**Background**

A public postal operator moves roll cages between sorting halls and across open yards. Staff now drive the trains by hand. It will tender for driverless battery tow tractors that a standing driver can also take over.

**Goals**

- Tow 2,500 kg of unbraked carts, with a hitch that bears 3,400 N.
- Reach 50 m/min on straight, level runs.
- Work on slopes up to 5°.
- Run 8 hours on one charge.
- Turn alone within a circle of 3.5 m.
- Carry a driver of 120 kg, who steps in no higher than 300 mm.
- Stop for a person in the way, standing or lying (200 mm high), and meet ISO 3691-4.

**Constraints**

- At most 2,000 mm long, 1,200 mm wide, 1,650 mm high and 800 kg with battery.
- Rain and wet floors: IP54.
- No wire or painted line to follow; single magnetic floor markers are allowed.
- The carts' drawbar eyes take a 25 mm pin. They are up to 40 mm thick, sit 267 mm above the floor and swing 70° to each side.
- The floor chargers give 48 V and 40 A through two sprung shoes, 44 mm apart and 43 mm high when free. The middle of the pair lies 170 mm to the right of the line of travel. The tractor drives over them.
- A dead tractor must be freed and pushed away without tools, with all covers on.
- The battery must be changed without a hoist.
- Tyres and bearings must be standard sizes that several makers sell, because each contract for spares is tendered anew.
- 150 tractors a year.

## Design

**How heavy a tractor must be to pull**

Grip sets the mass. I take 1.5% rolling resistance and a friction of 0.6 for polyurethane on dry concrete. A 700 kg tractor with its train is 3,200 kg. On the level it needs 3,200 × 9.81 × 0.015 = 470 N. On 3° it needs 3,200 × 9.81 × (0.052 + 0.015) = 2,100 N, so the driven wheel must carry 3,500 N. If that wheel has 54% of the weight while pulling, the tractor must weigh 660 kg. I settle on 700 kg.

On 5° the force is 3,200 N. The pull at the hitch then leaves about 3,500 N on the wheel. That asks for a friction of at least 3,200 / 3,500 = 0.91, which the floor does not give. Another 100 kg right over the wheel, up to the mass limit, still leaves more than 0.7. The full train on 5° is out of reach.

Since the weight is needed anyway, the frame is the ballast: 10 mm side plates, a 15 mm deck and 20 mm axle beams and tail plate, all in S235. A light tube frame would only need weights bolted on.

**One steered, driven wheel in front**

Three wheels stay on an uneven yard without suspension. The alternative is two separately driven rear wheels, steered by their difference in speed. A drawbar pulling 2,000 N at 70°, 245 mm behind the axle, twists the tractor with 460 N m. Rear wheels 740 mm apart would need 1,240 N of difference in pull to resist it. A steered wheel 850 mm ahead of the axle needs 540 N of side force.

Driving the rear axle gains load as the train pulls, but with these masses it still reaches only 46%, against 54% at the front.

The wheel steers 90° each way, so the tractor pivots about the middle of its rear axle. The farthest point of the bumper then runs on a radius of 1.54 m.

**A column that turns inside the frame**

The traction motor stands upright on the steering axis. Laid beside the wheel, motor and brake (272 mm together) would sweep well past the bulkhead, 235 mm behind the axis, and use up most of the spare length. The upright column sweeps 224 mm.

The motor gives 2 kW at 2,000 rpm, or 9.55 N m. A spur stage of 25:119 and a bevel stage of 11:66 make 28.6:1. At 92% efficiency that is 250 N m at the wheel: 1,970 N on a 254 mm tyre, at 70 rpm or 56 m/min. The peak is 500 N m. A worm gear would waste more and would resist pushing a dead tractor.

The gears run in oil in a ductile iron case. Shims set the mesh, and the wheel shaft and the bevel pinion run in taper roller bearings. The wheel sits on a 1:10 taper.

The 16 N m spring-applied brake holds 16 × 28.6 / 0.127 = 3,600 N, more than the tyre grips. A cable from its lever ends in a ratchet handle on the rear wall. Pulled out, the handle frees the wheel, and a microswitch on the brake blocks driving.

**Turning the wheel at standstill**

Scrubbing a 127 mm wide tyre under 4,300 N takes about 0.6 × 4,300 × 0.127 / 4 = 82 N m, and perhaps half as much again for the length of the contact patch. The servo gives 1.27 N m × 250 × 0.85 = 270 N m through a 50:1 reducer and a 19:95 gear pair. A crossed roller ring carries the column. At the 500 N m peak the teeth push with 3,700 N, too much for the reducer's overhung shaft, so the pinion's far end runs in a 6007 bearing of its own.

**Seeing a person who lies on the floor**

A level scanner plane 280 mm up passes over a body 200 mm high. Mounted lower, the scanner would look into the bumper. So it is tilted 4° down: the plane meets such a body from 0.83 m ahead outward, and the field reaches 1.8 m. On the level, the sliding tyre and rolling resistance give 3,060 N, or 0.96 m/s². That is 0.45 m from full speed, plus about 0.2 m for delays.

A bumper for full speed, without the scanner's delay, would need about 0.55 m of stroke and make the tractor about 2.1 m long. The bumper therefore covers only 0.3 m/s, from which the train stops in about 80 mm; more than 200 mm lies free behind it. Its band is 3 mm polycarbonate on two hinges, each with a safety switch. A switch frees full speed only with the wheel straight, so every curve is taken at 0.3 m/s. Full speed must also stay barred for the first 0.83 m, plus a margin for error in the tilt, after each stop or curve, with the field already at its full 1.8 m, as someone may lie there below the scanner's plane; this needs a safe measure of travel.

Two slide bars of 7075 carry the band's nose. Under a foot each bends to 86 N × 278 mm / 72 mm³ = 330 MPa, below the alloy's 500, and springs back.

**Over the charger, behind the cart**

The gear case hangs to the left of the wheel, only 23 mm above the floor. The right side is free for the shoes. The contacts' faces lie 37 mm up and press the shoes down 6 mm; the bumper and marker reader clear them at 60 mm.

The hitch pin bends between its jaws to 3,400 × 65 / 4 / 1,534 = 36 MPa.

**Energy, cables and covers**

The 48 V, 160 Ah pack holds 7.7 kWh. Level towing takes 470 N × 0.93 m/s = 440 W, or about 560 W from the battery. With 135 W for controls, 8 hours take 5.6 kWh.

The motor's cables climb three quarters round the steering axis in 590 mm of conduit, so steering opens and closes a coil instead of twisting a straight cable. The encoder's and the brake's cables share the conduit; the encoder's is screened. The input and output board lies in a gasketed box, the lamp boards are lacquered, and most other electrical units are bought sealed.

An inertial unit and the wheel's travel give the position, and a sensor bar under the bay corrects it at floor markers.

**Processes for 150 a year**

Plates are laser-cut with tabs and slots that locate them for welding. The case is sand-cast. Hood, cowl and doors are vacuum-formed ABS, since moulds for injection would not pay back over so few. The shell is one 2 mm steel sheet with rolled corners. Shafts are turned, gears hobbed and, except the C45 ring gear, case-hardened. Tyres, bearings, bevel set, motors, scanner and tiller head are bought.

**Assembly and service**

The frame is welded and coated, then gets its rear wheels and the control panel. The drive is built on the bench and bolted up from below with six M12. Motor and brake follow from above, on through-bolts, so they come off later with the case's lid left in place. Looms, tiller tower and battery come next, then shell, bumper, hood and doors.

The 86 kg battery slides out at the left door on acetal skids. At a friction of 0.2 that is a pull of 170 N, onto a trolley 250 mm high. Its clamps are undone through both doors. Two hooks on the trolley, raised by a pedal, catch behind the side plate's lower edge, 97 mm above the floor, as the pull could otherwise roll it away and drop the battery.

**Check against the brief**

- Towing 2,500 kg: met on the level, and on short ramps up to about 3° on dry concrete, where the motor runs a little above its rated torque. The 3° rest on the assumed friction of 0.6; pull tests must confirm them.
- Hitch, 3,400 N: met, 36 MPa in the pin, where even S235 bears 235.
- Speed: met, 56 m/min, on straights only. Curves at 18 m/min are the price of a short bumper.
- Slopes of 5°: missed with the full train, for want of grip. About 1,200 kg can be towed there in the dry; the braking limits below may allow less, and less than the full train on 3°. Will the buyer accept that, or pay for driven rear wheels too? At the foot of a 5° ramp the bumper has only 60 − 665 × tan 5° = 2 mm left; its lower edge must rise. The scanner's plane meets the ramp 1.3 m ahead and stops the tractor, and can pass over someone lying beyond a crest: both places need 0.3 m/s and a shorter field, switched safely. These changes, too, are missing from the model and hold up its release.
- 8 hours: met on level ground by the sum above; slopes, cold and the pack's ageing are still to be added for the buyer's route, then tested on it.
- Turning circle: met, 3.1 m.
- Driver and step: met, 120 kg bend the 10 mm platform to about 30 MPa of 235, entry from the side at 253 mm; from behind, the tail plate stands 330 mm high.
- Stopping for a person: about 0.65 m on a dry, level floor, 1 m at half the friction, both to be tested; missed for someone lying close ahead as the tractor sets off, until the slow start is built. Missed down 5° with the full train: once that slope is wet, the one braked wheel cannot hold the unbraked carts. The control must weigh each train as it starts and, driver or not, keep it off slopes where the wheel cannot stop and hold it in the wet; braking tests must set the limits. None of these changes is in the model below yet; this one, the slow start and the steering's hand drive hold up its release.
- ISO 3691-4: missed until those changes are made, then to be tested.
- Size: met, 1,800 × 1,080 × 1,480 mm. Mass: met, 700 kg.
- IP54: to be tested.
- Guidance without a line: met in layout; accuracy to be tested.
- Drawbar: met, 25 mm pin, 50 mm gap, 267 mm high; the swing is to be tried with the carts.
- Charger: met, contacts at 37 mm.
- Pushing a dead tractor: release without tools met; rolling takes about 100 N plus gear drag, to be tested. Nothing steers the wheel then, so the tractor tends to follow the angle at which it stopped. After a stop in a curve the target is missed: the steering needs a hand drive, worked without tools from outside the covers.
- Battery without a hoist: met by a pull of 170 N, once the latching trolley, which isn't drawn yet, is designed.
- Standard tyres and bearings: met for the bearings 30207, 30208, 32005, 6005 and 6007; not shown for the tyres and the slewing ring RU228X, which each need a second maker before release.
- 150 a year: the processes suit three a week; the hours per tractor are still to be worked out.

The 23 mm under the gear case is the weak spot on rough yards: sills and potholes must stay below it. Whether the buyer's yards allow that is still to be asked.

design.py (build123d, millimetres) builds the pieces and their assembly, and ends with product, the parts list, where each made piece names the folder of its shop programs. Its other words: bodies: what moves as one, the first standing still; joins: how the copies of a body hold; joints: a tree, each at 0 in the pose drawn; stops: copies that meet at the end of a range; couples: gears, screws, belts and cables; followers: pushed along until they touch; rolls: how it runs on the floor; springs: their two ends; cables: drawn only; order: each copy with the way it comes from, and how far; show: about six seconds of the product at work; along: threaded on before the wire is fixed; bends: pressed aside as the other moves; carries: the load of its use; yearly: how many are made in a year; spec: the ratings, loads, sizes and flows of such a product; drives: what moves each axis; tools: tool points with their payload; harnesses: wires and cables with their ends, holds and runs, cut to length. Part 1 of 6:

FILE: design.py
"""The nose points to -y, and y = 0 is the front of the bumper."""
import functools
import math

from build123d import *

LENGTH, WIDTH, HEIGHT = 1800, 1080, 1480

# Body. Pairs are (y, z); slopes rise toward the rear, but the brow's and the rear's fall.
HALF, CORNER_R, SKIN = 450, 160, 2
FRONT_AT, LEAN = (272, 362), 5
BELT_AT, BELT_SLOPE, STRIPE = (321, 912), 9, 24
CREASE_AT, CREASE_SLOPE, CREASE_R = (326, 968), 11.5, 14
TOP_AT, TOP_SLOPE, TOP_HALF = (354, 1016), 13, 424
RIDGE_AT, REAR_SLOPE = (1085, 1186), 42
BROW_SLOPE, BROW_T, BROW_OUT, BROW_DEEP = 17, 10, 12, 138
APRON_T, APRON_LEAN, APRON_W, APRON_H, SCANNER_GAP = 6, 12, 406, 84, 110
FLANK_FOOT = [(414, 319), (433, 233), (841, 233), (899, 902), (1319, 975)]
NOTCH_DEEP, NOTCH_RAMP, NOTCH_R = 124, (166, 290), 150
TONGUE_FROM, TONGUE_R, TONGUE_ARC, TONGUE_HALF, TONGUE_TAPER = 440, 60, 65, 280, 20
BADGE_TOP, BADGE_HALF, BADGE_DEEP, BADGE_T, BADGE_FOOT = 78, (182, 162), 8, 10, 10
HOOD_T, INSET_T, INSET_HALF, INSET_FROM, INSET_R = 4, 3, 388, 36, 125
DISH_RUN, DISH_HALF, DISH_DEEP, STOP_AT = (50, 240), (236, 196), 12, 105
COWL_HALF, COWL_Z, COWL_FRONT, COWL_BOW, COWL_LEAN = 284, (1066, 1256), 710, 62, 22
COWL_BACK, COWL_END, COWL_T, COWL_DRAFT = 1058, 1228, 4, 3  # the draft of its sides
DOOR = [(914, 236), (1274, 236), (1274, 843), (955, 794)]
DOOR_DISH = [(1003, 336), (1248, 268), (1248, 778), (1140, 758), (1030, 708)]
DOOR_T, DOOR_GAP, DOOR_DEEP, EDGE_R = 4, 3, 14, 9
COWL_SEAL_END, STOP_BACKING, TONGUE_SEAL, DECK_SEAL_LAP = 177, (300, 96), (504, 25, 12), 15
DOOR_SEAL, DOOR_LIP, DOOR_SCREW_AT = (9, 8), 12, (21, 18)  # the seal's width and free height; each screw from its corner and from the edge
SHELL_SCREW, GUSSET_SCREWS = (1292, 985), [(x, 498) for x in (362, 415)]
HOOD_SCREWS, RAIL_SCREW, HOOD_BLOCK, HOOD_TAB, INSERT = [(325, 165), (400, 165)], (200, -16), (60, 30), (30, 16, 58), (7, 6, 12)
CONSOLE_SIZE, CONSOLE_T, SWITCH_ROOM, BUTTON_HOLE = (540, 238), 6, 52, 22.3  # IEC 60947-5-1 holes
CONSOLE_SWITCHES = [(side * 205, v) for side, v in ((1, 110), (-1, 110), (-1, 48))]  # stop, mode key and reset
DISPLAY, DISPLAY_BODY, DISPLAY_GLASS, DISPLAY_V, DISPLAY_SINK = (340, 208, 8), (300, 140, 42), (294, 166), 120, 3
ANTENNA_AT, ANTENNA, ANTENNA_FROM, ANTENNA_ROOM = (248, 45), (40, 180, 16), 10, 28  # a pale bar down the console's left edge; its stud and its length

# Lamps, in the belt's frame
LAMP_CENTRE, LAMP_R, LAMP_END, LENS_T = (280, 184), 147, 316, 3
LAMP_BARS = [(-37, 6, 284), (-66, 18, 250), (-95, 26, 207)]  # height, then first and last length along the wall
BAR_T, BAR_PROUD, BAR_TAIL = 12, 2, 156
LAMP_BOARD, LAMP_BOARD_AT, LAMP_BOARD_TURN, LAMP_HOLES = (194, 80), (340, 144, -66), 52, (178, 29)
CARRIER_T, CARRIER_SCREWS, BOARD_T, SPACER = 4, [(-45, 10), (45, 10)], 1.6, (6, 3.2, 5)
RAIL_T, RAIL_END, HOOD_GAP, GASKET_T, GASKET_W = 5, 900, 2, 3, 10
GAUGE_FOOT, GAUGE_BAR, GAUGE_PITCH, GAUGE_HEIGHTS = -48, 9, 13, (17, 25, 34)
GAUGE = (52, 44, 14)
FASCIA_HALF, FASCIA_Z, FASCIA_T = (250, 234), (-64, -22), 3
RAIL_UNDER, BELT_FRONT = -HOOD_GAP - RAIL_T, LAMP_CENTRE[1] - LAMP_R

# Bumper
BAND_Z, BAND_T, BAND_R, BAND_TUCK, BAND_TAIL, BAND_SHORT = (60, 220), 3, 305, 17, 198, 30
BAND_CENTRE = (WIDTH / 2 - BAND_R, BAND_R)
BAND_SPRING = 60  # degrees by which each bow is sprung in from its formed shape, so that the band pulls its stays taut
RIVET_Z, STIFFENER_RIVETS, CLEAT_RIVETS, CLEAT_Z, STRAP_RIVETS = 138, (-226, 0, 226), (-17, 0, 17), 190, (47, 54, 61)
STIFFENER = (30, 15, 2, 470)  # channel: width, height, wall, length
FLAP_T, FLAP_RIVETS = 3, [(-45, 130), (-80, 150), (-80, 175), (-45, 195)]
HINGE_PIN, KNUCKLE_D, CROSS_PIN_D, LUG_Z, LEVER_Z, LEVER_REACH, SWITCH_LUG_Z = 12, 22, 4, (97, 218), 86, 72, 118
STAY_X, STAY_Z = 215, CLEAT_Z - 15
SLIDE_AT, SLIDE_BAR, SLIDE_SWING, KEEPER_Y = (212, 12), (12, 6, 445), 40, 430
SLIDE_TOP = RIVET_Z + STIFFENER[0] / 2 - STIFFENER[2]
SCANNER_AT, SCANNER_SIZE, SCANNER_HOLES = (351, 245), (80, 95), (56, 22)
SCANNER_TILT = 4  # its plane dips from 282 high to 200 at 0.83 m ahead of the bumper, and to 130 at 1.8 m

# Frame
PLATE_T, SHEET_T, BRACKET_T, LIGHT_T, SIDE_IN, SIDE_FRONT = 10, 6, 4, 3, 438, 470
SILL_Z, SILL, SILL_RUN = 97, (12, 40), (700, 1660)
NOSE_Y, NOSE_R, NOSE_TOP, DECK_T = 290, 150, 205, 5
DRIVE_PLATE_Z, DRIVE_PLATE_T, DRIVE_PLATE_Y = 427, 15, 305
BULKHEAD_Y, BACK_Y, BAY_Z, ROOF_Z = 900, 1330, 230, 906
PLATFORM_Z, TAIL_Y, TAIL_T, TAIL_TOP, BEAM_X, BEAM_T = 243, 1700, 20, 330, 295, 20
SCUPPER_D = 40
TUBE, VENT_D, POST_AT, CROSS_AT = (30, 2), 4, (150, 402), (680, 910)
APRON_SCREWS = [(0, -25), (0, -55)]
# The plates meet in tabs and slots, which locate them for welding; the middles of the tabs along each seam
TAB, SMALL_TAB, TAB_PLAY, DECK_TABS, CROSS_TABS, BEAM_TAB, TAIL_TAB, LUG_TAB = 60, 26, 0.1, (620, 770), (-230, 230), 165, 220, 9
LEAST_SLOT = 8  # in the thick plates; a thinner tab lies against one side of it
HITCH_Z, HITCH_T, HITCH_BOLTS, HITCH_GAP, HITCH_PIN, JAW_R = 267, 15, (150, 64), 50, 25, 40
CLIP_WIRE, CLIP_L, CLIP_SEAT, CLIP_HOLE, CLIP_Z = 4, 78, 20, 4.5, -91  # DIN 11024
BATTERY, BATTERY_Y, CLAMP_PITCH = (760, 275, 480), 1105, 140
SKID, SKID_RUN, SKID_PITCH, SKID_RAMP, SKID_STOP = (25, 20), (-410, 430), 216, (25, 4), 25
GUIDE, GUIDE_X, GUIDE_FLARE, GUIDE_PLAY = (716, 45), 70, (40, 10), 1
# The charger's sprung shoes stand 43 high, in a lane between the wheels and under the bumper and the marker reader
COLLECTOR_AT, COLLECTOR_BLOCK, COLLECTOR_WEB, CONTACT, CONTACT_PITCH, CONTACT_SINK = (-170, 1280), (130, 76, 52), 18, (30, 76, 12), 44, 4
CONTACT_SLEEVE, STRAP_AT, STRAP, MAT_T = (14, 8.5), (-360, 115), (30, 4), 6
DRIVE_PLATE_TOP, SIDE_OUT = DRIVE_PLATE_Z + DRIVE_PLATE_T, SIDE_IN + PLATE_T

# Wheels: press-on tyres 10 x 5 x 6.5 and 8.5 x 4 x 4.5 inch
DRIVE_Y, AXLE_Y, TYRE, REAR_TYRE = 665, 1515, (254, 127, 165.1), (216, 102, 114.3)
STUB_FLANGE, STUB_PILOT, STUB_BOLTS, HUB_FROM, STUB_SEATS, STUB_JOURNAL = (110, 14), 25, 80, 24, (40, 116), 35.01
HUB_WASHER = (47, 30.2, 3)  # between nut and cone: a 30207 asks an abutment of 42 or more
HUB_CAP_ROOM = HUB_WASHER[2] + 2

# Standard parts. Taper roller bearings: bore, outside, width in all, of the cone, of the cup, roller, rollers.
BEARINGS = {30207: (35, 72, 18.25, 17, 15, 8.7, 17), 30208: (40, 80, 19.75, 18, 16, 9.4, 17), 32005: (25, 47, 15, 15, 11.5, 5.2, 19)}
KEYS = {19: (6, 6, 3.5, 20), 20: (6, 6, 3.5, 36), 22: (6, 6, 3.5, 22), 35: (10, 8, 5, 50), 42: (12, 8, 5, 45)}  # DIN 6885 by shaft: width, height, seat, length
CUP_FIT, TYRE_FIT = 0.03, 0.22  # interference of outer rings and of tyre bands
SHIM = 1  # chosen at assembly to set the bevel mesh and the wheel bearings' preload; none lies behind a pressed ring
LOCK_NUTS = {20: (1, 32, 9), 25: (1.5, 38, 9), 30: (1.5, 45, 9)}  # KMK series by thread: pitch, outside, height
HEX_HEADS = {8: (13, 5.3), 12: (18, 7.5), 16: (24, 10)}  # ISO 4017 by thread: across flats, height

# Traction drive, about the steering axis and from the floor
SPUR_MODULE, SPUR_TEETH, SPUR_Z, BACKLASH = 1.5, (25, 119), (294, 314), 0.05
BEVEL_MODULE, BEVEL_TEETH, BEVEL_FACE, BEVEL_SHIFT = 2.5, (11, 66), 24, 0.4
SPUR_FIT, SPUR_ACCESS, PINION_SPACER = 22.04, 13, (31, 25.2)
LAY_X = SPUR_MODULE * sum(SPUR_TEETH) / 2
PAN_Z, PAN_FLOOR, PAN_OUT, PAN_IN, CAST_DRAFT = (264, 325), 278, (106, 115), (78, 97), 1.5
DRUM_X, DRUM_D, DRUM_ROOM, DRUM_PILOT, NECK_D, NOSE_X, NOSE_D, SEAL_D = (69, 150), 208, (82, 172), 176, 76, 13, 102, 72
CARTRIDGE_D, CARTRIDGE_Z, CARTRIDGE_FLANGE, CARTRIDGE_BOLTS, LAY_SEATS = 60, 276, 90, 76, (214, 286)
WHEEL_SEAT, WHEEL_SEATS, CROWN_FROM, COVER_T, COVER_BOLTS = (-52, 8), (48, 150), 100, 12, 193
WHEEL_TAPER, SEAL_TRACK, WHEEL_JOURNAL, CROWN_FIT = 0.1, (38, 10, 27), 40.02, 42.06  # the wheel's seat is a 1:10 taper to DIN 1448
WHEEL_NUT, SEAL_SEAT, LEAD_IN, LEAD_ANGLE = (30, 46, 15), (15, 24), 2, 30
PULLER_THREAD, PULLER_PITCH, PULLER_DEEP = 12, 90, 22
CUP_SHOULDER, CUP_PLAY, CUP_RELIEF = 69, 0.01, 4  # both shoulders leave the back edge of a 30208 cup free, for a drift or a puller's claws
LID_T, LID_RECESS, FILLER_AT, DRAIN_AT = 15, 3, (168, 28), (70, 0)
LID_TOP = PAN_Z[1] + LID_T
MOTOR_D, MOTOR_L, MOTOR_PILOT, MOTOR_BOLTS, MOTOR_SINK, MOTOR_PINION_Z = 140, 215, 95, 115, 26, (292, 316)  # IEC face flange FT115, with through-bolts
MOTOR_Z = LID_TOP - LID_RECESS
BRAKE_Z, BRAKE_D, BRAKE_H, BRAKE_BOLTS, BRAKE_FLANGE, BRAKE_PIVOT, BRAKE_REACH = MOTOR_Z + MOTOR_L, 128, 57.4, 112, 9, 36, 128
RELEASE_AT, RELEASE_R, RELEASE_SWING, RELEASE_SLEEVE, ADJUSTER_H = (200, 928), 80, 9, 46, 20  # the handle on the rear wall; the cable's place on the brake's lever
RELEASE_PULL = RELEASE_R * math.radians(RELEASE_SWING)
# The motor's loom climbs three quarters round the steering axis in conduit: steering opens and closes this coil, and hardly twists it
COIL_R, COIL_Z, COIL_SWEEP, CONDUIT = 120, 755, 270, (23, 28.5)
LOOM_CLAMP, LOOM_CLAMP_SCREWS = (59, 30, 21), [(-20, 0), (20, 0)]  # DIN 3015-1, group 4

# Steering
STEER_MODULE, STEER_TEETH, STEER_Z, STEER_RANGE = 3, (19, 95), (346, 370), 90
STEER_X = STEER_MODULE * sum(STEER_TEETH) / 2
SLEW, SLEW_Z, SLEW_BOLTS, SLEW_SINK = (160, 295, 35), 375, (184, 270), 11  # crossed roller ring RU228X
REDUCER, REDUCER_PILOT, REDUCER_WAY, REDUCER_BOLTS, STEER_SEAT = 90, 80, 44, 100, (377, 420)
STOP_R, STOP_SLEEVE, LIMIT_ANGLE, STOP_ANGLE = 185, (26, 13, 40), 93, 104  # the switches trip at the range's end; the sleeves meet 6 degrees later
TARGET_GAP = 2.5  # from the steering switches' faces to the head of the turret's stop screw
STEER_PLATE, STEER_PLATE_T, STEER_PLATE_WAY, ACCESS_D, DRIVE_WINDOW = (540, 410), 20, 240, 22, (456, 404)
STEER_PLATE_Z = DRIVE_PLATE_Z - STEER_PLATE_T
OUTER_BEARING, CARRIER_Z, CARRIER_POSTS = (35, 62, 14), (323, 343), [(0, -62), (0, 62)]  # ball bearing 6007 under the pinion

# Electrics; places on the control panel are (x, z), sizes are width, height, depth
PANEL_T, PANEL_X, PANEL_Z = 6, (-420, 335), (455, 875)
PANEL_UNITS = {"Fuse box": ((215, 820), (200, 90, 40)), "Contactor": ((216, 692), (96, 66, 45)), "Traction inverter": ((215, 535), (210, 130, 50)),
               "Converter": ((0, 800), (140, 90, 45)), "Steering drive": ((-310, 540), (160, 110, 45))}
ROOF_UNITS = {"Computer": ((-270, 1120), (180, 220, 60)), "Inertial unit": ((0, 1130), (80, 60, 36))}
IO_AT, IO_BOARD, IO_HOLES, IO_RISE = (-250, 742), (230, 160), (218, 148), 5
IO_COVER, IO_COVER_T, IO_COVER_DRAFT, IO_FLANGE, IO_GASKET, IO_GAP = (252, 182, 56), 3, 3, (282, 212), 3, 2
IO_WINDOW, IO_LID, IO_LID_HOLES, LID_NUT_D = (190, 56), (214, 88), (110, 75), 6
IO_ROW, GLAND_W, GLANDS = 62, 30, {46: 12, 30: 5}  # glands: the length of the hole, which passes the plug, and the bore
IO_PLUGS = {  # place on the board, and the net of each pin; no two are of one size
    "J1": ((80, -IO_ROW), "+24V +24V SAFE GND GND COIL MIRROR RELEASED".split()),
    "J2": ((25, -IO_ROW), "SHIELD V_AUX GND CAN_H CAN_L SHIELD V_AUX GND CAN_H CAN_L STO_A STO_B GND FAST STO_A STO_B GND FAST".split()),
    "J3": ((70, IO_ROW), "SAFE BRAKE KEY BRAKE_SET".split()),
    "J4": ((20, IO_ROW), "V_AUX LAMP_L V_AUX LAMP_R STOP_A CHAIN_A STOP_B CHAIN_B".split() + [None] * 2),
    "J5": ((-86, -IO_ROW), ("V_SENSE GND BUMPER_LA BUMPER_LB V_SENSE GND BUMPER_RA BUMPER_RB V_SENSE GND LIMIT_L V_SENSE GND LIMIT_R V_AUX HORN "
                            "V_SENSE GND STRAIGHT_A STRAIGHT_B").split()),
    "J6": ((-40, IO_ROW), ("BRAKE_SET STOP_A BRAKE_SET STOP_B V_SENSE AUTO V_SENSE MANUAL V_SENSE GND CAN_H CAN_L "
                           "+5V GND ANGLE_A ANGLE_B V_SENSE RESET_A V_SENSE RESET_B V_SENSE GND PRESENCE").split() + [None]),
    "J7": ((-90, IO_ROW), "SHIELD V_PC GND CAN_H CAN_L".split() + [None]),
    "J8": ((-40, -IO_ROW), "V_SENSE GND OSSD_A OSSD_B WARN FAST SLOW SHIELD".split() + [None] * 4)}
READER_AT, READER_SIZE, READER_SCREWS, PRESENCE_AT = (1150, 100), (500, 60, 40), [(298, -18), (298, 18)], (-120, 928)
MAIN_SWITCH_AT, MAIN_SWITCH_SIZE, MAIN_SWITCH_NECK = (330, 820), (120, 80, 50), 30
BATTERY_WAY, CHARGE_WAY, DATA_WAY, HORN_AT = (405, 770), (COLLECTOR_AT[0], 1285), (-330, 945), (300, 700)
BAY_WAY_D, DECK_WAY_D, BRIDGE_H, MOUNT_H, CONTACTS_DEEP = 44, 30, 11, 7, 47

# Tiller, about its own axis and from the cowl's top
TILLER_Y, TILLER_RANGE, BASE_D, BASE_FACE, BASE_H = 915, 60, 190, 85, 28
NECK, NECK_HALF, POD_HALF = [(-73, 31), (-73, 58), (-36, 97), (48, 140), (86, 88), (46, 52), (46, 31)], 50, 39
THROTTLE_AT, HEAD_RAKE, THROTTLE_RANGE, THUMB = (139, 168), 36, 30, (40, 62)
GRIP_HALF, GRIP_GAP, GRIP_BAR, GRIP_FRONT = 210, 78, 36, (-162, -100)
BASE_HUB, BASE_BOLTS, HEAD_BOLTS, TILLER_BEARING = (64, -40), 120, 56, (25, 47, 12)
TILLER_SEATS = (BASE_H - TILLER_BEARING[2], BASE_HUB[1])
TOWER_POST, TOWER_FOOT, TOWER_FOOT_T, TOWER_HEAD_T, TOWER_BOLTS = (110, 957), (320, 110), 8, 12, (290, 60)
ARM_Z, ARM_T, SENSOR_Z, PILLAR_D, PILLAR_BORE, PILLAR_R = -57, 15, -85, 22, 11, 70
CAM_R, CAM_THROW, CAM_NOTCH_R, CAM_HOLES, ROLLER, ROLLER_STUD = 36, 10, 6, [(-33, 0), (33, 0)], (16, 11), (6, 16)  # cam follower KR16
ROCKER_X, ROCKER_Z, ROCKER_T, ROCKER_JOURNAL, DAMPER = (60, -42), -66, 8, 11.95, (64, 12)  # the rocker's pivot and spring pin
ROLLER_Y = math.sqrt((CAM_R + ROLLER[0] / 2) ** 2 - CAM_THROW ** 2)
TOWER_UNDER, SENSOR_SEAT = -COWL_T - TOWER_HEAD_T, SENSOR_Z - PLATE_T


def sin(angle):
    return math.sin(math.radians(angle))


def cos(angle):
    return math.cos(math.radians(angle))


def tan(angle):
    return math.tan(math.radians(angle))


def polar(radius, count, first=0, centre=(0, 0)):
    """Points evenly spaced on a circle."""
    return [(centre[0] + radius * cos(first + 360 * k / count), centre[1] + radius * sin(first + 360 * k / count)) for k in range(count)]


def grid(dx, dy, centre=(0, 0)):
    """The four corners of a rectangular hole pattern."""
    return [(centre[0] + i * dx / 2, centre[1] + j * dy / 2) for i in (-1, 1) for j in (-1, 1)]


def both(points):
    """Points and their mirror images across the centre line."""
    return [(side * x, *rest) for side in (1, -1) for x, *rest in points]


def at(frame, x=0, y=0, z=0):
    """A point of a frame, in the coordinates that the frame lies in."""
    return tuple((frame * Pos(x, y, z)).position)


def way(frame, x=0, y=0, z=0):
    """A direction of a frame, likewise."""
    return tuple(Vector(at(frame, x, y, z)) - frame.position)


UP = (Align.CENTER, Align.CENTER, Align.MIN)
DOWN = (Align.CENTER, Align.CENTER, Align.MAX)
FLIP, TO_X, TO_MINUS_X, TO_REAR, TO_FRONT = Rot(180, 0, 0), Rot(0, 90, 0), Rot(0, -90, 0), Rot(-90, 0, 0), Rot(90, 0, 0)
SIDE_VIEW = Plane.YZ.location
FRONT = Pos(0, *FRONT_AT) * Rot(-LEAN, 0, 0)
BROW = Pos(0, *FRONT_AT) * Rot(-BROW_SLOPE, 0, 0)
BELT = Pos(0, *BELT_AT) * Rot(BELT_SLOPE, 0, 0)
CREASE = Pos(0, *CREASE_AT) * Rot(CREASE_SLOPE, 0, 0)
TOP = Pos(0, *TOP_AT) * Rot(TOP_SLOPE, 0, 0)
REAR = Pos(0, *RIDGE_AT) * Rot(-REAR_SLOPE, 0, 0)
CONSOLE = Pos(0, COWL_BACK, COWL_Z[1]) * Rot(-REAR_SLOPE, 0, 0)
TILLER = Pos(0, TILLER_Y, COWL_Z[1])
HEAD = Pos(0, *THROTTLE_AT) * Rot(HEAD_RAKE, 0, 0)
IN_BELT = BELT.inverse()
LAMPS = [BELT * Pos(side * LAMP_BOARD_AT[0], *LAMP_BOARD_AT[1:]) * Rot(0, 0, side * LAMP_BOARD_TURN) * TO_FRONT for side in (1, -1)]
APRON = Pos(at(BROW, 0, BROW_DEEP - 8, -BROW_T - 0.1)) * Rot(APRON_LEAN, 0, 0) * TO_FRONT
APRON_SIDES = [Pos(side * (SCANNER_GAP + APRON_W) / 2, 0, 0) for side in (1, -1)]
SCANNER = Pos(0, *SCANNER_AT) * Rot(SCANNER_TILT, 0, 0)
DRIVE = Pos(0, DRIVE_Y, 0)
WHEEL = DRIVE * Pos(0, 0, TYRE[0] / 2) * TO_X
LAYSHAFT = DRIVE * Pos(LAY_X, 0, 0)
STEERER = DRIVE * Pos(-STEER_X, 0, 0)
AXLES = [Pos(side * BEAM_X, AXLE_Y, REAR_TYRE[0] / 2) * Rot(0, side * 90, 0) for side in (1, -1)]
BAND_END = Pos(*BAND_CENTRE) * Rot(0, 0, BAND_TUCK) * Pos(BAND_R, BAND_TAIL)
HINGE_X, HINGE_Y, _ = at(BAND_END, -BAND_T - FLAP_T / 2)
HINGES = [Pos(HINGE_X, HINGE_Y), Pos(-HINGE_X, HINGE_Y) * Rot(0, 0, 180)]
FLAPS = [Pos(side * HINGE_X, HINGE_Y) * Rot(0, 0, side * BAND_TUCK) for side in (1, -1)]
HITCH = Pos(0, TAIL_Y, HITCH_Z)
PANEL = Pos(0, BULKHEAD_Y - PANEL_T, 0) * TO_FRONT
IO_SEAT = PANEL * Pos(*IO_AT, IO_RISE)
COLLECTOR = Pos(*COLLECTOR_AT, SILL_Z)
BATTERY_SEAT = Pos(0, BATTERY_Y, BAY_Z + SKID[1])
READER = Pos(0, *READER_AT) * FLIP
MAIN_SWITCH = Pos(MAIN_SWITCH_AT[0], BACK_Y - SHEET_T, MAIN_SWITCH_AT[1]) * TO_FRONT
ROCKER = TILLER * Pos(0, ROLLER_Y, ROCKER_Z)


def crossing(first, second):
    """The (y, z) at which the XY planes of two sloping frames meet."""
    (_, y0, z0), (_, y1, z1), (_, a, b), (_, c, d) = at(first), at(second), way(first, y=1), way(second, y=1)
    run = ((y1 - y0) * d - (z1 - z0) * c) / (a * d - b * c)
    return y0 + a * run, z0 + b * run


def outline(points, radius=0):
    """A sketch through corners; a corner's third number, or else radius, rounds it."""
    corners = [p[:2] for p in points]
    if sum(a[0] * b[1] - a[1] * b[0] for a, b in zip(corners, corners[1:] + corners[:1])) < 0:
        corners.reverse()
    with BuildSketch() as shape:
        Polygon(*corners, align=None)
        for x, y, *own in points:
            if r := own[0] if own else radius:
                fillet(shape.vertices().sort_by_distance((x, y, 0))[0], r)
    return shape.sketch


def oblong(x0, x1, y0, y1, radius=0):
    return outline([(x0, y0), (x1, y0), (x1, y1), (x0, y1)], radius)


def centred(width, height, radius=0):
    return oblong(-width / 2, width / 2, -height / 2, height / 2, radius)


def tabs(middles, start, end, width=TAB, upright=False, play=0):
    """Rectangles from y = start to end, with their middles along x; upright, x and y change places."""
    spans = [((m - width / 2 - play, m + width / 2 + play), (start - play, end + play)) for m in middles]
    return [oblong(*b, *a) if upright else oblong(*a, *b) for a, b in spans]


def slots(middles, start, end, width=TAB, upright=False):
    return tabs(middles, start, end, width, upright, TAB_PLAY)


def merged(*sketches):
    with BuildSketch() as shape:
        for sketch in sketches:
            add(sketch)
    return shape.sketch


def symmetric(points, radius=0):
    """An outline from its half at +x."""
    return outline(points + [(-x, *rest) for x, *rest in reversed(points)], radius)


def prow(half, front, back, radius):
    """The body's plan: square behind, with two round corners in front."""
    return symmetric([(half, front, radius), (half, back)])


def prism(sketch, low, high, frame=Location()):
    """A sketch extruded from low to high along a frame's z."""
    with BuildPart() as body:
        with BuildSketch(Plane(frame).offset(low)):
            add(sketch)
        extrude(amount=high - low)
    return body.part


def across(sketch, half=600):
    """A (y, z) sketch extruded to both sides."""
    return prism(sketch, -half, half, SIDE_VIEW)


def plate(sketch, thickness, holes=(), windows=()):
    """A flat plate on z = 0; holes are (diameter, points), windows are sketches."""
    with BuildPart() as body:
        with BuildSketch():
            add(sketch)
            for window in windows:
                add(window, mode=Mode.SUBTRACT)
            for d, points in holes:
                with Locations(*points):
                    Circle(d / 2, mode=Mode.SUBTRACT)
        extrude(amount=thickness)
    return body.part


def drill(d, points, top, depth, frame=Location()):
    """Holes in the part being built, at points of a frame, from z = top downward."""
    with Locations(*[frame * Pos(x, y, top) for x, y in points]):
        Cylinder(d / 2, depth, align=DOWN, mode=Mode.SUBTRACT)


def bent(points, thickness, radius):
    """The section of a bent sheet whose one face runs through points; the metal lies to the left of them."""
    path = [Vector(*p) for p in points]
    runs = [(b - a).normalized() for a, b in zip(path, path[1:])]
    near, far = [], []
    for p, a, b in zip(path, runs[:1] + runs, runs + runs[-1:]):
        turn = a.cross(b).Z
        q = p + Vector(-a.Y - b.Y, a.X + b.X) * (thickness / (1 + a.dot(b)))
        near.append((p.X, p.Y, (radius + thickness * (turn > 0)) * (abs(turn) > 1e-6)))
        far.append((q.X, q.Y, (radius + thickness * (turn < 0)) * (abs(turn) > 1e-6)))
    return outline(near + far[::-1])


def turned(profile):
    """A solid of revolution about z through (diameter, z) corners; a third number chamfers the corner."""
    corners, points = [Vector(p[0] / 2, p[1]) for p in profile], []
    for k, (p, corner) in enumerate(zip(profile, corners)):
        beside = corners[k - 1], corners[(k + 1) % len(corners)]
        points += [corner + (other - corner).normalized() * p[2] for other in beside] if len(p) > 2 else [corner]
    with BuildPart() as body:
        with BuildSketch(Plane.XZ):
            add(outline([(p.X, p.Y) for p in points]))
        revolve(axis=Axis.Z)
    return body.part


def mirrored(part):
    with BuildPart() as body:
        add(part)
        mirror(about=Plane.YZ, mode=Mode.REPLACE)
    return body.part


def disc(d, centre=(0, 0)):
    with BuildSketch() as shape:
        with Locations(centre):
            Circle(d / 2)
    return shape.sketch


def lobes(near, far, reach):
    """Two circles of radius near and far, reach apart along x, joined by their tangents."""
    lean = math.degrees(math.acos((near - far) / reach))
    a, b = (near * cos(lean), near * sin(lean)), (reach + far * cos(lean), far * sin(lean))
    with BuildSketch() as shape:
        with BuildLine():
            ThreePointArc(a, (-near, 0), (a[0], -a[1]))
            Line((a[0], -a[1]), (b[0], -b[1]))
            ThreePointArc((b[0], -b[1]), (reach + far, 0), b)
            Line(b, a)
        make_face()
    return shape.sketch


@functools.cache
def ring(outer, inner, height):
    return plate(disc(outer), height, [(inner, [(0, 0)])])


def countersink(d, points, top, frame=Location()):
    """Seats for ISO 10642 screws of this size, in the part being built."""
    with Locations(*[frame * Pos(x, y, top) for x, y in points]):
        Cone(0.12 * d, 1.12 * d, d, align=DOWN, mode=Mode.SUBTRACT)


def lead_in(d, mouth):
    """Chamfers a bore of the part being built; the mouth's z points out of it."""
    with Locations(mouth * Pos(0, 0, -LEAD_IN - 1)):
        Cone(d / 2 - tan(LEAD_ANGLE), d / 2 + LEAD_IN * tan(LEAD_ANGLE), LEAD_IN + 1, align=UP, mode=Mode.SUBTRACT)


def tooth(module, teeth, shift, backlash):
    """One flank of an involute tooth that points along x: foot, start, middle and tip, as (x, y)."""
    pitch = module * teeth / 2
    base, root, tip = pitch * cos(20), pitch + module * (shift - 1.25), pitch + module * (shift + 1)
    start = max(base, root + 0.1 * module)

    def point(r):
        roll = math.acos(base / max(r, start))
        half = (math.pi / 2 + 2 * shift * tan(20) - backlash / module) / teeth + tan(20) - math.radians(20) - math.tan(roll) + roll
        return r * math.cos(half), r * math.sin(half)
    return [point(r) for r in (root, start, 0.55 * start + 0.45 * tip, tip)]


def cut_teeth(module, teeth, low, high):
    """Cuts spur teeth into the blank being built."""
    right = [at(Rot(0, 0, -180 / teeth), x, y)[:2] for x, y in tooth(module, teeth, 0, BACKLASH * module)]
    left, out = [(x, -y) for x, y in right], right[3][0] + module
    with BuildSketch() as gap:
        with BuildLine():
            ThreePointArc(*right[1:])
            ThreePointArc(*left[1:])
            Polyline(right[1], right[0], left[0], left[1])
            Polyline(right[3], (out, right[3][1] - module / 2), (out, left[3][1] + module / 2), left[3])
        make_face()
    cutter = prism(gap.sketch, low - 0.5, high + 0.5)
    with PolarLocations(0, teeth, 180 / teeth):
        add(cutter, mode=Mode.SUBTRACT)


def key_place(d, middle):
    """Where a DIN 6885 key lies in a shaft about z: on the floor of its seat, at +x."""
    return Pos(d / 2 - KEYS[d][2], 0, middle) * TO_X


def key_seat(d, middle):
    with BuildSketch() as seat:
        SlotOverall(KEYS[d][3], KEYS[d][0])
    add(prism(seat.sketch, 0, 10, key_place(d, middle)), mode=Mode.SUBTRACT)


def keyway_reach(d):
    return d / 2 + KEYS[d][1] - KEYS[d][2] + 0.3


def keyway(d):
    add(prism(oblong(0, keyway_reach(d), -KEYS[d][0] / 2, KEYS[d][0] / 2), -999, 999), mode=Mode.SUBTRACT)


# ---------------------------------------------------------------- covers

NOTCH_CORNER = crossing(FRONT * TO_FRONT, BELT * Pos(0, 0, -NOTCH_DEEP))
CHEEK = Pos(TONGUE_HALF, *NOTCH_CORNER) * Rot(-LEAN, 0, 0) * Rot(0, -TONGUE_TAPER, 0) * SIDE_VIEW
CHEEKS = [Pos(side * TONGUE_HALF, *NOTCH_CORNER) * Rot(-LEAN, 0, 0) * Rot(0, -side * TONGUE_TAPER, 0) * SIDE_VIEW * Pos(0, 0, -side * SKIN / 2) for side in (1, -1)]
BADGE = FRONT * TO_FRONT
BADGE_SLOPE = math.degrees(math.atan2(BADGE_DEEP - 1, BADGE_TOP - BADGE_FOOT))
BADGE_FLOOR = Pos(0, BADGE_FOOT, -1) * Rot(-BADGE_SLOPE, 0, 0) * Pos(0, -BADGE_FOOT)


def badge_outline():
    return symmetric([(BADGE_HALF[0], BADGE_FOOT, 4), (BADGE_HALF[1], BADGE_TOP, 18)])


def make_shell():
    """Front and both flanks in one sheet, with a tongue that curls in between the lamps."""
    stripe, notch = BELT * Pos(0, 0, -STRIPE), BELT * Pos(0, 0, -NOTCH_DEEP)
    with BuildPart() as tongue:
        with BuildSketch(Plane(FRONT * SIDE_VIEW)):
            with Locations((TONGUE_R, TONGUE_FROM)):
                Circle(TONGUE_R)
                Circle(TONGUE_R - SKIN, mode=Mode.SUBTRACT)
                add(outline([(0, 0), (-100, 0), (-100, 100 * tan(TONGUE_ARC))]), mode=Mode.INTERSECT)
            add(oblong(0, SKIN, TONGUE_FROM - 30, TONGUE_FROM))
        extrude(amount=TONGUE_HALF, both=True)
        split(bisect_by=Plane(CHEEK), keep=Keep.BOTTOM)
        mirror(about=Plane.YZ, mode=Mode.INTERSECT)
    with BuildPart() as shell:
        with BuildSketch(Plane(FRONT).offset(-200)):
            add(prow(HALF, 0, 1200, CORNER_R))
            add(prow(HALF - SKIN, SKIN, 1200, CORNER_R - SKIN), mode=Mode.SUBTRACT)
        extrude(amount=1100)
        edge = [at(BROW, y=-30, z=1)[1:], *FLANK_FOOT, crossing(stripe, REAR), at(stripe, y=NOTCH_RAMP[1])[1:],
                (*at(notch, y=NOTCH_RAMP[0])[1:], NOTCH_R), at(notch, y=-80)[1:]]
        add(across(outline(edge)), mode=Mode.INTERSECT)
        add(tongue.part)
        add(prism(badge_outline(), -5, 5, BADGE), mode=Mode.SUBTRACT)
        drill(6.6, [SHELL_SCREW], 500, 1000, SIDE_VIEW)
    return shell.part


def make_cheek():
    """Closes the side of the tongue."""
    start = (TONGUE_FROM - (NOTCH_CORNER[1] - FRONT_AT[1]) / cos(LEAN)) / cos(TONGUE_TAPER) - 0.8
    r = TONGUE_R - SKIN - 0.4
    curl = [(TONGUE_R - r * cos(a), start + r * sin(a) / cos(TONGUE_TAPER)) for a in (0, TONGUE_ARC / 2, TONGUE_ARC - 1)]
    with BuildPart() as cheek:
        with BuildSketch():
            with BuildLine():
                ThreePointArc(*curl)
                Polyline(curl[2], (47, curl[2][1]), (65, 19), (SKIN, 2), (SKIN, start - 4), curl[0])
            make_face()
        extrude(amount=SKIN / 2, both=True)
    return cheek.part


def make_badge_pan():
    """Bonded behind the shell's window: the recess is deepest at the top and runs out at its foot."""
    with BuildPart() as pan:
        add(prism(oblong(-BADGE_HALF[0] - 14, BADGE_HALF[0] + 14, BADGE_FOOT - 8, BADGE_TOP + 14, 6), -BADGE_T, 0))
        add(prism(badge_outline(), 0, 20, BADGE_FLOOR), mode=Mode.SUBTRACT)
    return pan.part


@functools.cache
def hood_body(wall=0):
    """Rim, chamfer and top of the hood, in the belt's frame; with a wall, the room inside it."""
    levels = [(Pos(0, -15, -60), HALF + 2 - wall, wall, CORNER_R + 5 - wall),
              (IN_BELT * CREASE * Pos(0, 0, -wall / 3), HALF - 4 - wall, wall, CORNER_R - wall),
              (IN_BELT * TOP * Pos(0, 0, -wall), TOP_HALF - 0.7 * wall, wall / 2, CORNER_R - 20 - 0.85 * wall)]
    with BuildPart() as body:
        for frame, half, front, radius in levels:
            with BuildSketch(Plane(frame)):
                add(prow(half, front, 1000, radius))
        loft(ruled=True)
        for frame, *_ in levels[1:]:
            fillet(body.edges().filter_by(lambda e: all(abs(at(frame.inverse(), *v)[2]) < 0.01 for v in e.vertices()) and e.center().Y < 900), CREASE_R - wall)
        split(bisect_by=Plane(IN_BELT * REAR).offset(-wall), keep=Keep.BOTTOM)
        back = body.faces().sort_by(Axis((0, 0, 0), way(IN_BELT * REAR, z=1)))[-1]
        fillet(back.edges().sort_by(Axis.Z)[1:], EDGE_R - wall)
    return body.part


@functools.cache
def cowl_body(wall=0, foot=COWL_Z[0]):
    """The bowed, raked cowl as a solid; with a wall, the room inside it."""
    with BuildPart() as body:
        for z in (foot, COWL_Z[1] - wall):
            half = COWL_HALF - wall + (COWL_Z[1] - 80 - z) * tan(COWL_DRAFT)
            front = COWL_FRONT + wall / cos(COWL_LEAN) + (z - COWL_Z[0]) * tan(COWL_LEAN)
            back = COWL_END - wall - (z - COWL_Z[0]) * tan(5)
            corner = front + COWL_BOW - wall / 3
            with BuildSketch(Plane.XY.offset(z)):
                with BuildLine():
                    ThreePointArc((-half, corner), (0, front), (half, corner))
                    Polyline((half, corner), (half, back), (-half, back), (-half, corner))
                make_face()
        loft(ruled=True)
        split(bisect_by=Plane(CONSOLE).offset(-wall), keep=Keep.BOTTOM)
        fillet(body.edges().filter_by(lambda e: e.center().Z > foot + 1), EDGE_R - wall)
    return body.part


def cowl_notch(frame, gap):
    """The cowl's outline where it comes through the hood's top, seen along a frame's z."""
    rake = Pos(0, COWL_FRONT, COWL_Z[0]) * Rot(90 - COWL_LEAN, 0, 0)
    nose, corner = (at(frame.inverse(), 0, *crossing(Pos(0, y, 0) * rake, TOP))[1] - gap for y in (0, COWL_BOW))
    half = COWL_HALF + 3.5 + gap
    with BuildSketch() as notch:
        with BuildLine():
            ThreePointArc((-half, corner), (0, nose), (half, corner))
            Polyline((half, corner), (half, 1100), (-half, 1100), (-half, corner))
        make_face()
        fillet(notch.vertices().group_by(Axis.Y)[0], 6)
    return notch.sketch


def hood_window():
    """The opening under the inset's dish, in the belt's frame."""
    return oblong(-DISH_HALF[0] - 25, DISH_HALF[0] + 25, 90, 330, 20)


def make_hood():
    with BuildPart() as hood:
        add(hood_body())
        split(bisect_by=Plane.XY)
        add(hood_body(HOOD_T), mode=Mode.SUBTRACT)
        for opening in (cowl_notch(BELT, 3), hood_window()):
            add(prism(opening, -1, 250), mode=Mode.SUBTRACT)
        drill(6.6, both(HOOD_SCREWS), 1, 8, IN_BELT * REAR)
    return hood.part


DISH_SLOPE = math.degrees(math.atan2(DISH_DEEP, DISH_RUN[1] - DISH_RUN[0]))
DISH_FLOOR = Pos(0, DISH_RUN[0], INSET_T) * Rot(-DISH_SLOPE, 0, 0)
STOP_SEAT = DISH_FLOOR * Pos(0, STOP_AT - DISH_RUN[0])


def inset_outline():
    with BuildSketch() as shape:
        add(prow(INSET_HALF, INSET_FROM, at(TOP.inverse(), 0, *RIDGE_AT)[1] - 5, INSET_R))
        add(cowl_notch(TOP, 1), mode=Mode.SUBTRACT)
    return shape.sketch


def inset_dish(drop=0):
    """The wedge-shaped dish that holds the stop button."""
    with BuildPart() as dish:
        for z, grow in ((-DISH_DEEP, -30), (INSET_T, 0)):
            with BuildSketch(Plane.XY.offset(z - drop)):
                add(symmetric([(DISH_HALF[0] + grow + drop / 4, DISH_RUN[0] - 5), (DISH_HALF[1] + grow + drop / 4, DISH_RUN[1] + grow + drop / 4, 40 + grow)]))
        loft(ruled=True)
        split(bisect_by=Plane(DISH_FLOOR).offset(-drop))
    return dish.part


def make_inset():
    with BuildPart() as inset:
        add(plate(inset_outline(), INSET_T))
        add(inset_dish(INSET_T))
        add(inset_dish(), mode=Mode.SUBTRACT)
        drill(BUTTON_HOLE, [at(STOP_SEAT, z=-INSET_T / 2)[:2]], 10, 30)
    return inset.part


def make_cowl():
    with BuildPart() as cowl:
        add(cowl_body())
        add(cowl_body(COWL_T, COWL_Z[0] - 10), mode=Mode.SUBTRACT)
        drill(BASE_HUB[0] + 2, [(0, 0)], 1, 8, TILLER)
        drill(10, polar(BASE_BOLTS / 2, 4, 45), 1, 8, TILLER)
        drill(ANTENNA_ROOM, [ANTENNA_AT], 1, 8, CONSOLE)
        drill(SWITCH_ROOM, CONSOLE_SWITCHES, 1, 8, CONSOLE)
        add(prism(display_window(3), -8, 1, CONSOLE), mode=Mode.SUBTRACT)
    return cowl.part


DISPLAY_SCREWS = grid(DISPLAY[0] - 16, DISPLAY[1] - 16, (0, DISPLAY_V))


def display_window(gap):
    w, h = DISPLAY_BODY[0] / 2 + gap, DISPLAY_BODY[1] / 2 + gap
    return oblong(-w, w, DISPLAY_V - h - 8, DISPLAY_V + h - 8, 6 + gap)


def make_console_plate():
    w, h = CONSOLE_SIZE
    return plate(oblong(-w / 2, w / 2, 7, h + 7, 10), CONSOLE_T, [(BUTTON_HOLE, CONSOLE_SWITCHES), (12.5, [ANTENNA_AT]), (4, DISPLAY_SCREWS)], [display_window(1)])


def hood_block_section():
    depth, height = BELT_FRONT + SKIN, HOOD_BLOCK[1]
    low, high = ((hood_body(HOOD_T).find_intersection_points(Axis((0, -50, z), (0, 1, 0)))[0][0].Y + 0.1, z) for z in (6, height))
    return [low, (GASKET_W + 6, -HOOD_GAP), (depth, -HOOD_GAP), (depth, height), high]


def make_hood_block():
    """Bonded inside the hood's front; it stands on the belt rail and sets the gasket's squeeze."""
    return across(outline(hood_block_section()), HOOD_BLOCK[0] / 2)


BELT_FACE = Pos(0, BELT_FRONT, 0) * TO_FRONT


def make_hood_tab():
    """Bonded to the block, it drops through the belt rail and is screwed from ahead through the belt; z = 0 lies on the belt, about the screw."""
    (width, t, length), top = HOOD_TAB, HOOD_BLOCK[1] - RAIL_SCREW[1]
    with BuildPart() as tab:
        add(prism(oblong(-width / 2, width / 2, top - length, top), -t, 0))
        drill(INSERT[0], [(0, 0)], 0, t)
    return tab.part


def rail_outline(less=0, back=RAIL_END):
    return prow(SIDE_OUT - less, 1 + less, back, CORNER_R + 2 - less)


def make_hood_gasket():
    return plate(rail_outline(), GASKET_T, windows=[rail_outline(GASKET_W, 1000)])


def make_cowl_seal():
    """Bonded under the hood, over its ridge; its inner edge wipes the cowl."""
    top, rear = TOP * Pos(0, 0, -HOOD_T), REAR * Pos(0, 0, -HOOD_T)
    start, ridge, tail = at(top, y=350)[1:], crossing(top, rear), at(rear, y=COWL_SEAL_END)[1:]
    flank = [(COWL_HALF - 0.5 + (COWL_Z[1] - 80 - z) * tan(COWL_DRAFT), at(top.inverse(), 0, y, z)[1]) for y, z in (ridge, at(rear, y=COWL_SEAL_END + 10)[1:])]
    waist = section((top * Pos(0, 0, -SKIN / 2)).inverse() * cowl_body(0.5), Plane.XY)
    with BuildSketch() as lip:
        add(cowl_notch(TOP, 18))
        add(waist, mode=Mode.SUBTRACT)
        add(symmetric(flank), mode=Mode.SUBTRACT)
    with BuildPart() as seal:
        add(across(bent([tail, ridge, start], SKIN, EDGE_R - HOOD_T - SKIN)))
        add(prism(lip.sketch, -200, 10, top), mode=Mode.INTERSECT)
    return seal.part


def make_stop_backing():
    """Bonded under the dish; it spreads a blow on the stop button."""
    return plate(centred(*STOP_BACKING, 10), SKIN, [(BUTTON_HOLE, [(0, 0)])])


def shell_inside(z):
    """The y of the shell's inner face on the centre line, at this height."""
    return FRONT_AT[0] + (z - FRONT_AT[1]) * tan(LEAN) + SKIN


def make_shell_gusset():
    """Welded into a corner of the shell. Its tail runs back inside the side plate, where it is screwed from under the drive plate."""
    front, side, r = shell_inside(DRIVE_PLATE_TOP + SHEET_T) + 0.2, HALF - SKIN - 0.1, CORNER_R - SKIN + 0.5
    step, tail = front + r + 20, GUSSET_SCREWS[0][1] + 17
    return plate(outline([(side - r - 20, front), (side, front, r), (side, step), (SIDE_IN - 1, step, 4), (SIDE_IN - 1, tail, 10), (side - 103, tail, 10),
                          (side - 103, step - 30, 20), (side - r - 20, front + 70)]), SHEET_T, [(6, GUSSET_SCREWS)])


def make_deck_seal():
    """Bonded under the drive plate's front edge; it wipes the shell, and shuts the floor's dust out of the bay."""
    front, pan = shell_inside(DRIVE_PLATE_Z - SKIN) - 0.3, BADGE_HALF[0] + 14
    return plate(prow(HALF - SKIN + 0.3, front, SIDE_FRONT - 0.5, CORNER_R - SKIN + 0.3), SKIN,
                 windows=[prow(SIDE_IN - DECK_SEAL_LAP, DRIVE_PLATE_Y + DECK_SEAL_LAP, 600, NOSE_R - 25), oblong(-pan, pan, 0, front + BADGE_T)])


def make_tongue_seal():
    """Bonded to the belt; the tongue's lip lies on it."""
    length, width, t = TONGUE_SEAL
    return plate(oblong(-length / 2, length / 2, BELT_FRONT - width, BELT_FRONT), t)


DOOR_EARS = [Pos(*a) * Rot(0, 0, math.degrees(math.atan2(b[1] - a[1], b[0] - a[0]))) * Pos(*DOOR_SCREW_AT) for a, b in zip(DOOR, DOOR[1:] + DOOR[:1])]
DOOR_SCREWS = [at(ear)[:2] for ear in DOOR_EARS]


def door_outline(gap=DOOR_GAP):
    with BuildSketch() as shape:
        add(outline(DOOR, 10))
        if gap:
            offset(amount=-gap)
    return shape.sketch


def door_dish(drop=0):
    with BuildPart() as dish:
        for z, shrink in ((-DOOR_DEEP, 24), (0, 2)):
            with BuildSketch(Plane.XY.offset(z - drop)):
                add(outline(DOOR_DISH, 32))
                offset(amount=drop / 3 - shrink)
        loft(ruled=True)
    return dish.part


def make_left_door():
    """Lift-out battery door; its x is the vehicle's y, and its outer face is z = 0."""
    with BuildPart() as door:
        add(prism(door_outline(), -DOOR_T, 0))
        add(door_dish(DOOR_T))
        add(door_dish(), mode=Mode.SUBTRACT)
        drill(5.5, DOOR_SCREWS, 0, DOOR_T)
        countersink(5, DOOR_SCREWS, 0)
    return door.part


def make_right_door():
    return mirrored(make_left_door())


@functools.cache
def make_door_seal():
    """Bonded to the door's back and squeezed against the door frame; it pushes the door out of its opening once the screws are loose."""
    width, t = DOOR_SEAL
    return plate(door_outline(), t, windows=[door_outline(DOOR_GAP + width)])


# ---------------------------------------------------------------- lamps

def lamp_plan(out):
    """All that lies behind the lamp's wall, grown by out."""
    (x, y), r = LAMP_CENTRE, LAMP_R + out
    return outline([(200, y - r), (x + r, y - r, r), (x + r, 400), (200, 400)])


def lamp_point(run, out=0):
    """The point so far along the lamp's wall and so far out from it."""
    angle = min(math.degrees(run / LAMP_R), 90)
    return LAMP_CENTRE[0] + (LAMP_R + out) * sin(angle), LAMP_CENTRE[1] - (LAMP_R + out) * cos(angle) + run - math.radians(angle) * LAMP_R


def lamp_notch(grow):
    """The shell's notch, with its ramp at the rear, as a solid across the body."""
    rise = (NOTCH_DEEP - STRIPE) / (NOTCH_RAMP[1] - NOTCH_RAMP[0])
    knee = NOTCH_RAMP[0] + grow / 3
    return across(outline([(-80, -NOTCH_DEEP - grow), (knee, -NOTCH_DEEP - grow, NOTCH_R + grow), (knee + (NOTCH_DEEP + grow) / rise, 0), (-80, 0)]))


def lamp_slots():
    """Cuts the slots for the light bars into the part being built."""
    for z, first, last in LAMP_BARS:
        ends = [lamp_point(first - 1, -20), lamp_point(first - 1, 20), (520, 0), lamp_point(last + 1, 20), lamp_point(last + 1, -20)]
        add(prism(outline(ends), z - BAR_T / 2 - 0.5, z + BAR_T / 2 + 0.5), mode=Mode.SUBTRACT)


GAUGE_SEAT = Pos(0, BELT_FRONT + SKIN, GAUGE_FOOT) * TO_FRONT


def gauge_bar(n, gap=0):
    """One of the charge gauge's three rising bars, which come through the belt."""
    return plate(Pos((n - 1) * GAUGE_PITCH) * oblong(-GAUGE_BAR / 2 - gap, GAUGE_BAR / 2 + gap, -gap, GAUGE_HEIGHTS[n] + gap), SKIN + FASCIA_T + 0.5)


def make_belt():
    """The black wall under the hood's rim, round the front and behind both lenses."""
    half, front = LAMP_CENTRE[0] + LAMP_R, BELT_FRONT
    with BuildPart() as belt:
        add(prism(bent([(-half, LAMP_END), (-half, front), (half, front), (half, LAMP_END)], SKIN, LAMP_R - SKIN), -NOTCH_DEEP - 10, RAIL_UNDER))
        lamp_slots()
        mirror(about=Plane.YZ, mode=Mode.INTERSECT)
        add([GAUGE_SEAT * gauge_bar(n, 0.2) for n in range(3)], mode=Mode.SUBTRACT)
        drill(6.6, both([RAIL_SCREW]), 0, SKIN, BELT_FACE)
    return belt.part

def make_belt_fascia():
    """The raised panel between the lamps, bonded to the belt."""
    with BuildPart() as fascia:
        add(plate(symmetric(list(zip(FASCIA_HALF, FASCIA_Z)), 3), FASCIA_T))
        add([Pos(0, GAUGE_FOOT) * gauge_bar(n, 0.2) for n in range(3)], mode=Mode.SUBTRACT)
    return fascia.part


def make_left_lamp_ledge():
    """The floor of the lamp's recess, which sweeps up at its rear."""
    rise = (NOTCH_DEEP - STRIPE) / (NOTCH_RAMP[1] - NOTCH_RAMP[0])
    top = NOTCH_RAMP[0] + (NOTCH_DEEP + RAIL_UNDER - 0.3) / rise, RAIL_UNDER - 0.3
    front, side = at(IN_BELT, 0, *NOTCH_CORNER)[1] + SKIN + 0.8, HALF - SKIN - 0.7
    with BuildPart() as ledge:
        add(across(bent([top, (NOTCH_RAMP[0], -NOTCH_DEEP), (-60, -NOTCH_DEEP)], SKIN, NOTCH_R)))
        add(prism(outline([(TONGUE_HALF - 12, front), (side, front, CORNER_R + 3), (side, 400), (TONGUE_HALF - 12, 400)]), -200, 0), mode=Mode.INTERSECT)
        add(prism(lamp_plan(0.1), -200, 0), mode=Mode.SUBTRACT)
    return ledge.part


def make_right_lamp_ledge():
    return mirrored(make_left_lamp_ledge())


def make_left_lens():
    """Bonded to the wall by its flat tail; the gap behind its bow takes a clear sealing tape."""
    clear = Pos(0, -0.7)
    with BuildPart() as lens:
        add(prism(lamp_plan(LENS_T + 0.1), -NOTCH_DEEP, RAIL_UNDER - 6, clear))
        add(prism(lamp_plan(0.1), -200, 10, clear), mode=Mode.SUBTRACT)
        add(lamp_notch(-6), mode=Mode.INTERSECT)
        split(bisect_by=Plane(IN_BELT * CHEEK).offset(24))
        lamp_slots()
    return lens.part


def make_right_lens():
    return mirrored(make_left_lens())


def light_bar(row):
    """A light guide: the wall's curve in front, and a tail through the carrier that faces its row of LEDs."""
    seat = Pos(*LAMP_BOARD_AT[:2]) * Rot(0, 0, LAMP_BOARD_TURN)
    first, last = (at(seat.inverse(), *lamp_point(run, -SKIN))[0] for run in LAMP_BARS[row][1:])
    shoulder = BOARD_T + SPACER[2] + CARRIER_T
    with BuildPart() as bar:
        with BuildSketch():
            add(seat * oblong(first, last, -150, -shoulder))
            add(seat * oblong(-BAR_TAIL / 2, BAR_TAIL / 2, -shoulder, CARRIER_T + 1 - shoulder))
            add(lamp_plan(LENS_T + BAR_PROUD), mode=Mode.INTERSECT)
        extrude(amount=BAR_T / 2, both=True)
    return bar.part


def make_upper_light_bar():
    return light_bar(0)


def make_middle_light_bar():
    return light_bar(1)


def make_lower_light_bar():
    return light_bar(2)


CARRIER_TOP = Pos(0, RAIL_UNDER - LAMP_BOARD_AT[2], 0) * TO_REAR


def make_lamp_carrier():
    """Holds the three light bars and the LED board, and hangs under the belt rail."""
    top, front = CARRIER_TOP.position.Y, BOARD_T + SPACER[2] + CARRIER_T
    with BuildPart() as carrier:
        add(across(bent([(top, -22), (top, front), (-44, front)], CARRIER_T, CARRIER_T), LAMP_BOARD[0] / 2))
        with Locations(*[(0, z - LAMP_BOARD_AT[2], front) for z, _, _ in LAMP_BARS]):
            Box(BAR_TAIL + 0.4, BAR_T + 0.4, 10, mode=Mode.SUBTRACT)
        drill(3, grid(*LAMP_HOLES), front, CARRIER_T)
        drill(4, CARRIER_SCREWS, 0, CARRIER_T, CARRIER_TOP)
    return carrier.part


def make_lamp_board():
    return plate(centred(*LAMP_BOARD), BOARD_T, [(3.2, grid(*LAMP_HOLES))])


# ---------------------------------------------------------------- frame

PANEL_SCREWS = [(x, z) for x in (PANEL_X[0] + 12, -100, PANEL_X[1] - 10) for z in (PANEL_Z[0] + 9, PANEL_Z[1] - 12)]
CLAMP_FOOT, CLAMP_RISE = 32, 60
CLAMP_SCREWS = grid(BATTERY[0] + 2 * CLAMP_FOOT, CLAMP_PITCH, (0, BATTERY_Y))
SKIDS = [Pos(0, BATTERY_Y + side * SKID_PITCH / 2, BAY_Z) for side in (1, -1)]
GUIDES = [Pos(GUIDE_X, BATTERY_Y) * Rot(0, 0, turn) * Pos(0, BATTERY[1] / 2 + GUIDE_PLAY) for turn in (0, 180)]
READER_SIDES = [Pos(0, READER_AT[0]) * Rot(0, 0, turn) for turn in (0, 180)]
SILL_TAB = SILL_Z + SILL[1] / 2
SKID_SCREWS = [(x, 0) for x in (-330, 0, 330)]
LIMITS, STOPS = ([(STOP_R * cos(angle), side * STOP_R * sin(angle)) for side in (1, -1)] for angle in (LIMIT_ANGLE, STOP_ANGLE))
STRAIGHT = (STOP_R, 0)  # the turret's stop screw; the safety switch over it sees its solid hexagon head while the wheel is within 3 degrees of straight ahead
SCANNER_MOUNT = Pos(0, SCANNER_SIZE[0] / 2, 74) * TO_REAR
SCANNER_BACK, SCANNER_WAY = SCANNER * SCANNER_MOUNT, (0, crossing(SCANNER * TO_REAR, Pos(0, 0, DRIVE_PLATE_Z))[0])
HANGER_SCREWS = both([(32, SCANNER_AT[0] + 60)])


def unit_holes(size, centre=(0, 0)):
    """The four screw holes in the ears of a bought unit."""
    return grid(size[0] - 14, size[1] - 20, centre)


def full_width(low, high, ears=(), width=SMALL_TAB):
    """A plate between the side plates, with tabs into them at ears."""
    return merged(oblong(-SIDE_IN, SIDE_IN, low, high), *tabs(ears, -SIDE_OUT, SIDE_OUT, width, True))


@functools.cache
def make_side_plate():
    """Its x is the vehicle's y."""
    under, back = BELT * Pos(0, 0, RAIL_UNDER), REAR * Pos(0, 0, -HOOD_T)
    shape = [(SIDE_FRONT, SILL_Z), (TAIL_Y, SILL_Z), (TAIL_Y, TAIL_TOP), (TAIL_Y - 60, TAIL_TOP, 30), (TAIL_Y - 150, PLATFORM_Z + 10, 30),
             (BACK_Y + 10, PLATFORM_Z + 10, 40), crossing(Pos(0, BACK_Y + 10, 0) * TO_FRONT, back), crossing(under, back), at(under, y=LAMP_END)[1:],
             (at(under, y=LAMP_END)[1], DRIVE_PLATE_TOP + 120, 40), (SIDE_FRONT + 50, DRIVE_PLATE_TOP + 15, 40), (SIDE_FRONT, DRIVE_PLATE_TOP + 15)]
    seams = [*slots(DECK_TABS, DRIVE_PLATE_Z, DRIVE_PLATE_TOP), *slots([TAIL_TAB], TAIL_Y - TAIL_T, TAIL_Y, upright=True),
             *slots([SILL_TAB], BULKHEAD_Y, BULKHEAD_Y + PLATE_T, SMALL_TAB, True), *slots([SILL_TAB], BACK_Y - LEAST_SLOT, BACK_Y, SMALL_TAB, True),
             *[slot for z in LUG_Z for slot in slots([HINGE_Y + LUG_TAB], z, z + PLATE_T, SMALL_TAB)]]
    return plate(outline(shape), PLATE_T, [(6, [SHELL_SCREW])], [door_outline(0), oblong(690, 840, 500, 840, 40), *seams])


DECK_WAYS = [SCANNER_WAY, *both([(HINGE_X - LEVER_REACH, HINGE_Y)])]
DRIVE_SCREWS, DRIVE_DOWELS = both([(248, y) for y in (-180, 0, 180)]), [(248, 90), (-248, -90)]


def make_drive_plate():
    """The deck that the steered drive is bolted under; about the steering axis."""
    here = DRIVE.inverse()
    shape = merged(prow(SIDE_IN, DRIVE_PLATE_Y, BULKHEAD_Y, NOSE_R - 10), *tabs(DECK_TABS, -SIDE_OUT, SIDE_OUT, upright=True),
                   *tabs(CROSS_TABS, BULKHEAD_Y, BULKHEAD_Y + PLATE_T))
    with BuildPart() as deck:
        add(plate(here * shape, DRIVE_PLATE_T, [(12, DRIVE_SCREWS), (8.5, DRIVE_DOWELS)], [centred(*DRIVE_WINDOW, 60)]))
        for d, points in ((DECK_WAY_D, DECK_WAYS), (7, both(GUSSET_SCREWS)), (6, [*HANGER_SCREWS, HORN_AT])):
            drill(d, points, DRIVE_PLATE_T, DRIVE_PLATE_T, here)
    return deck.part
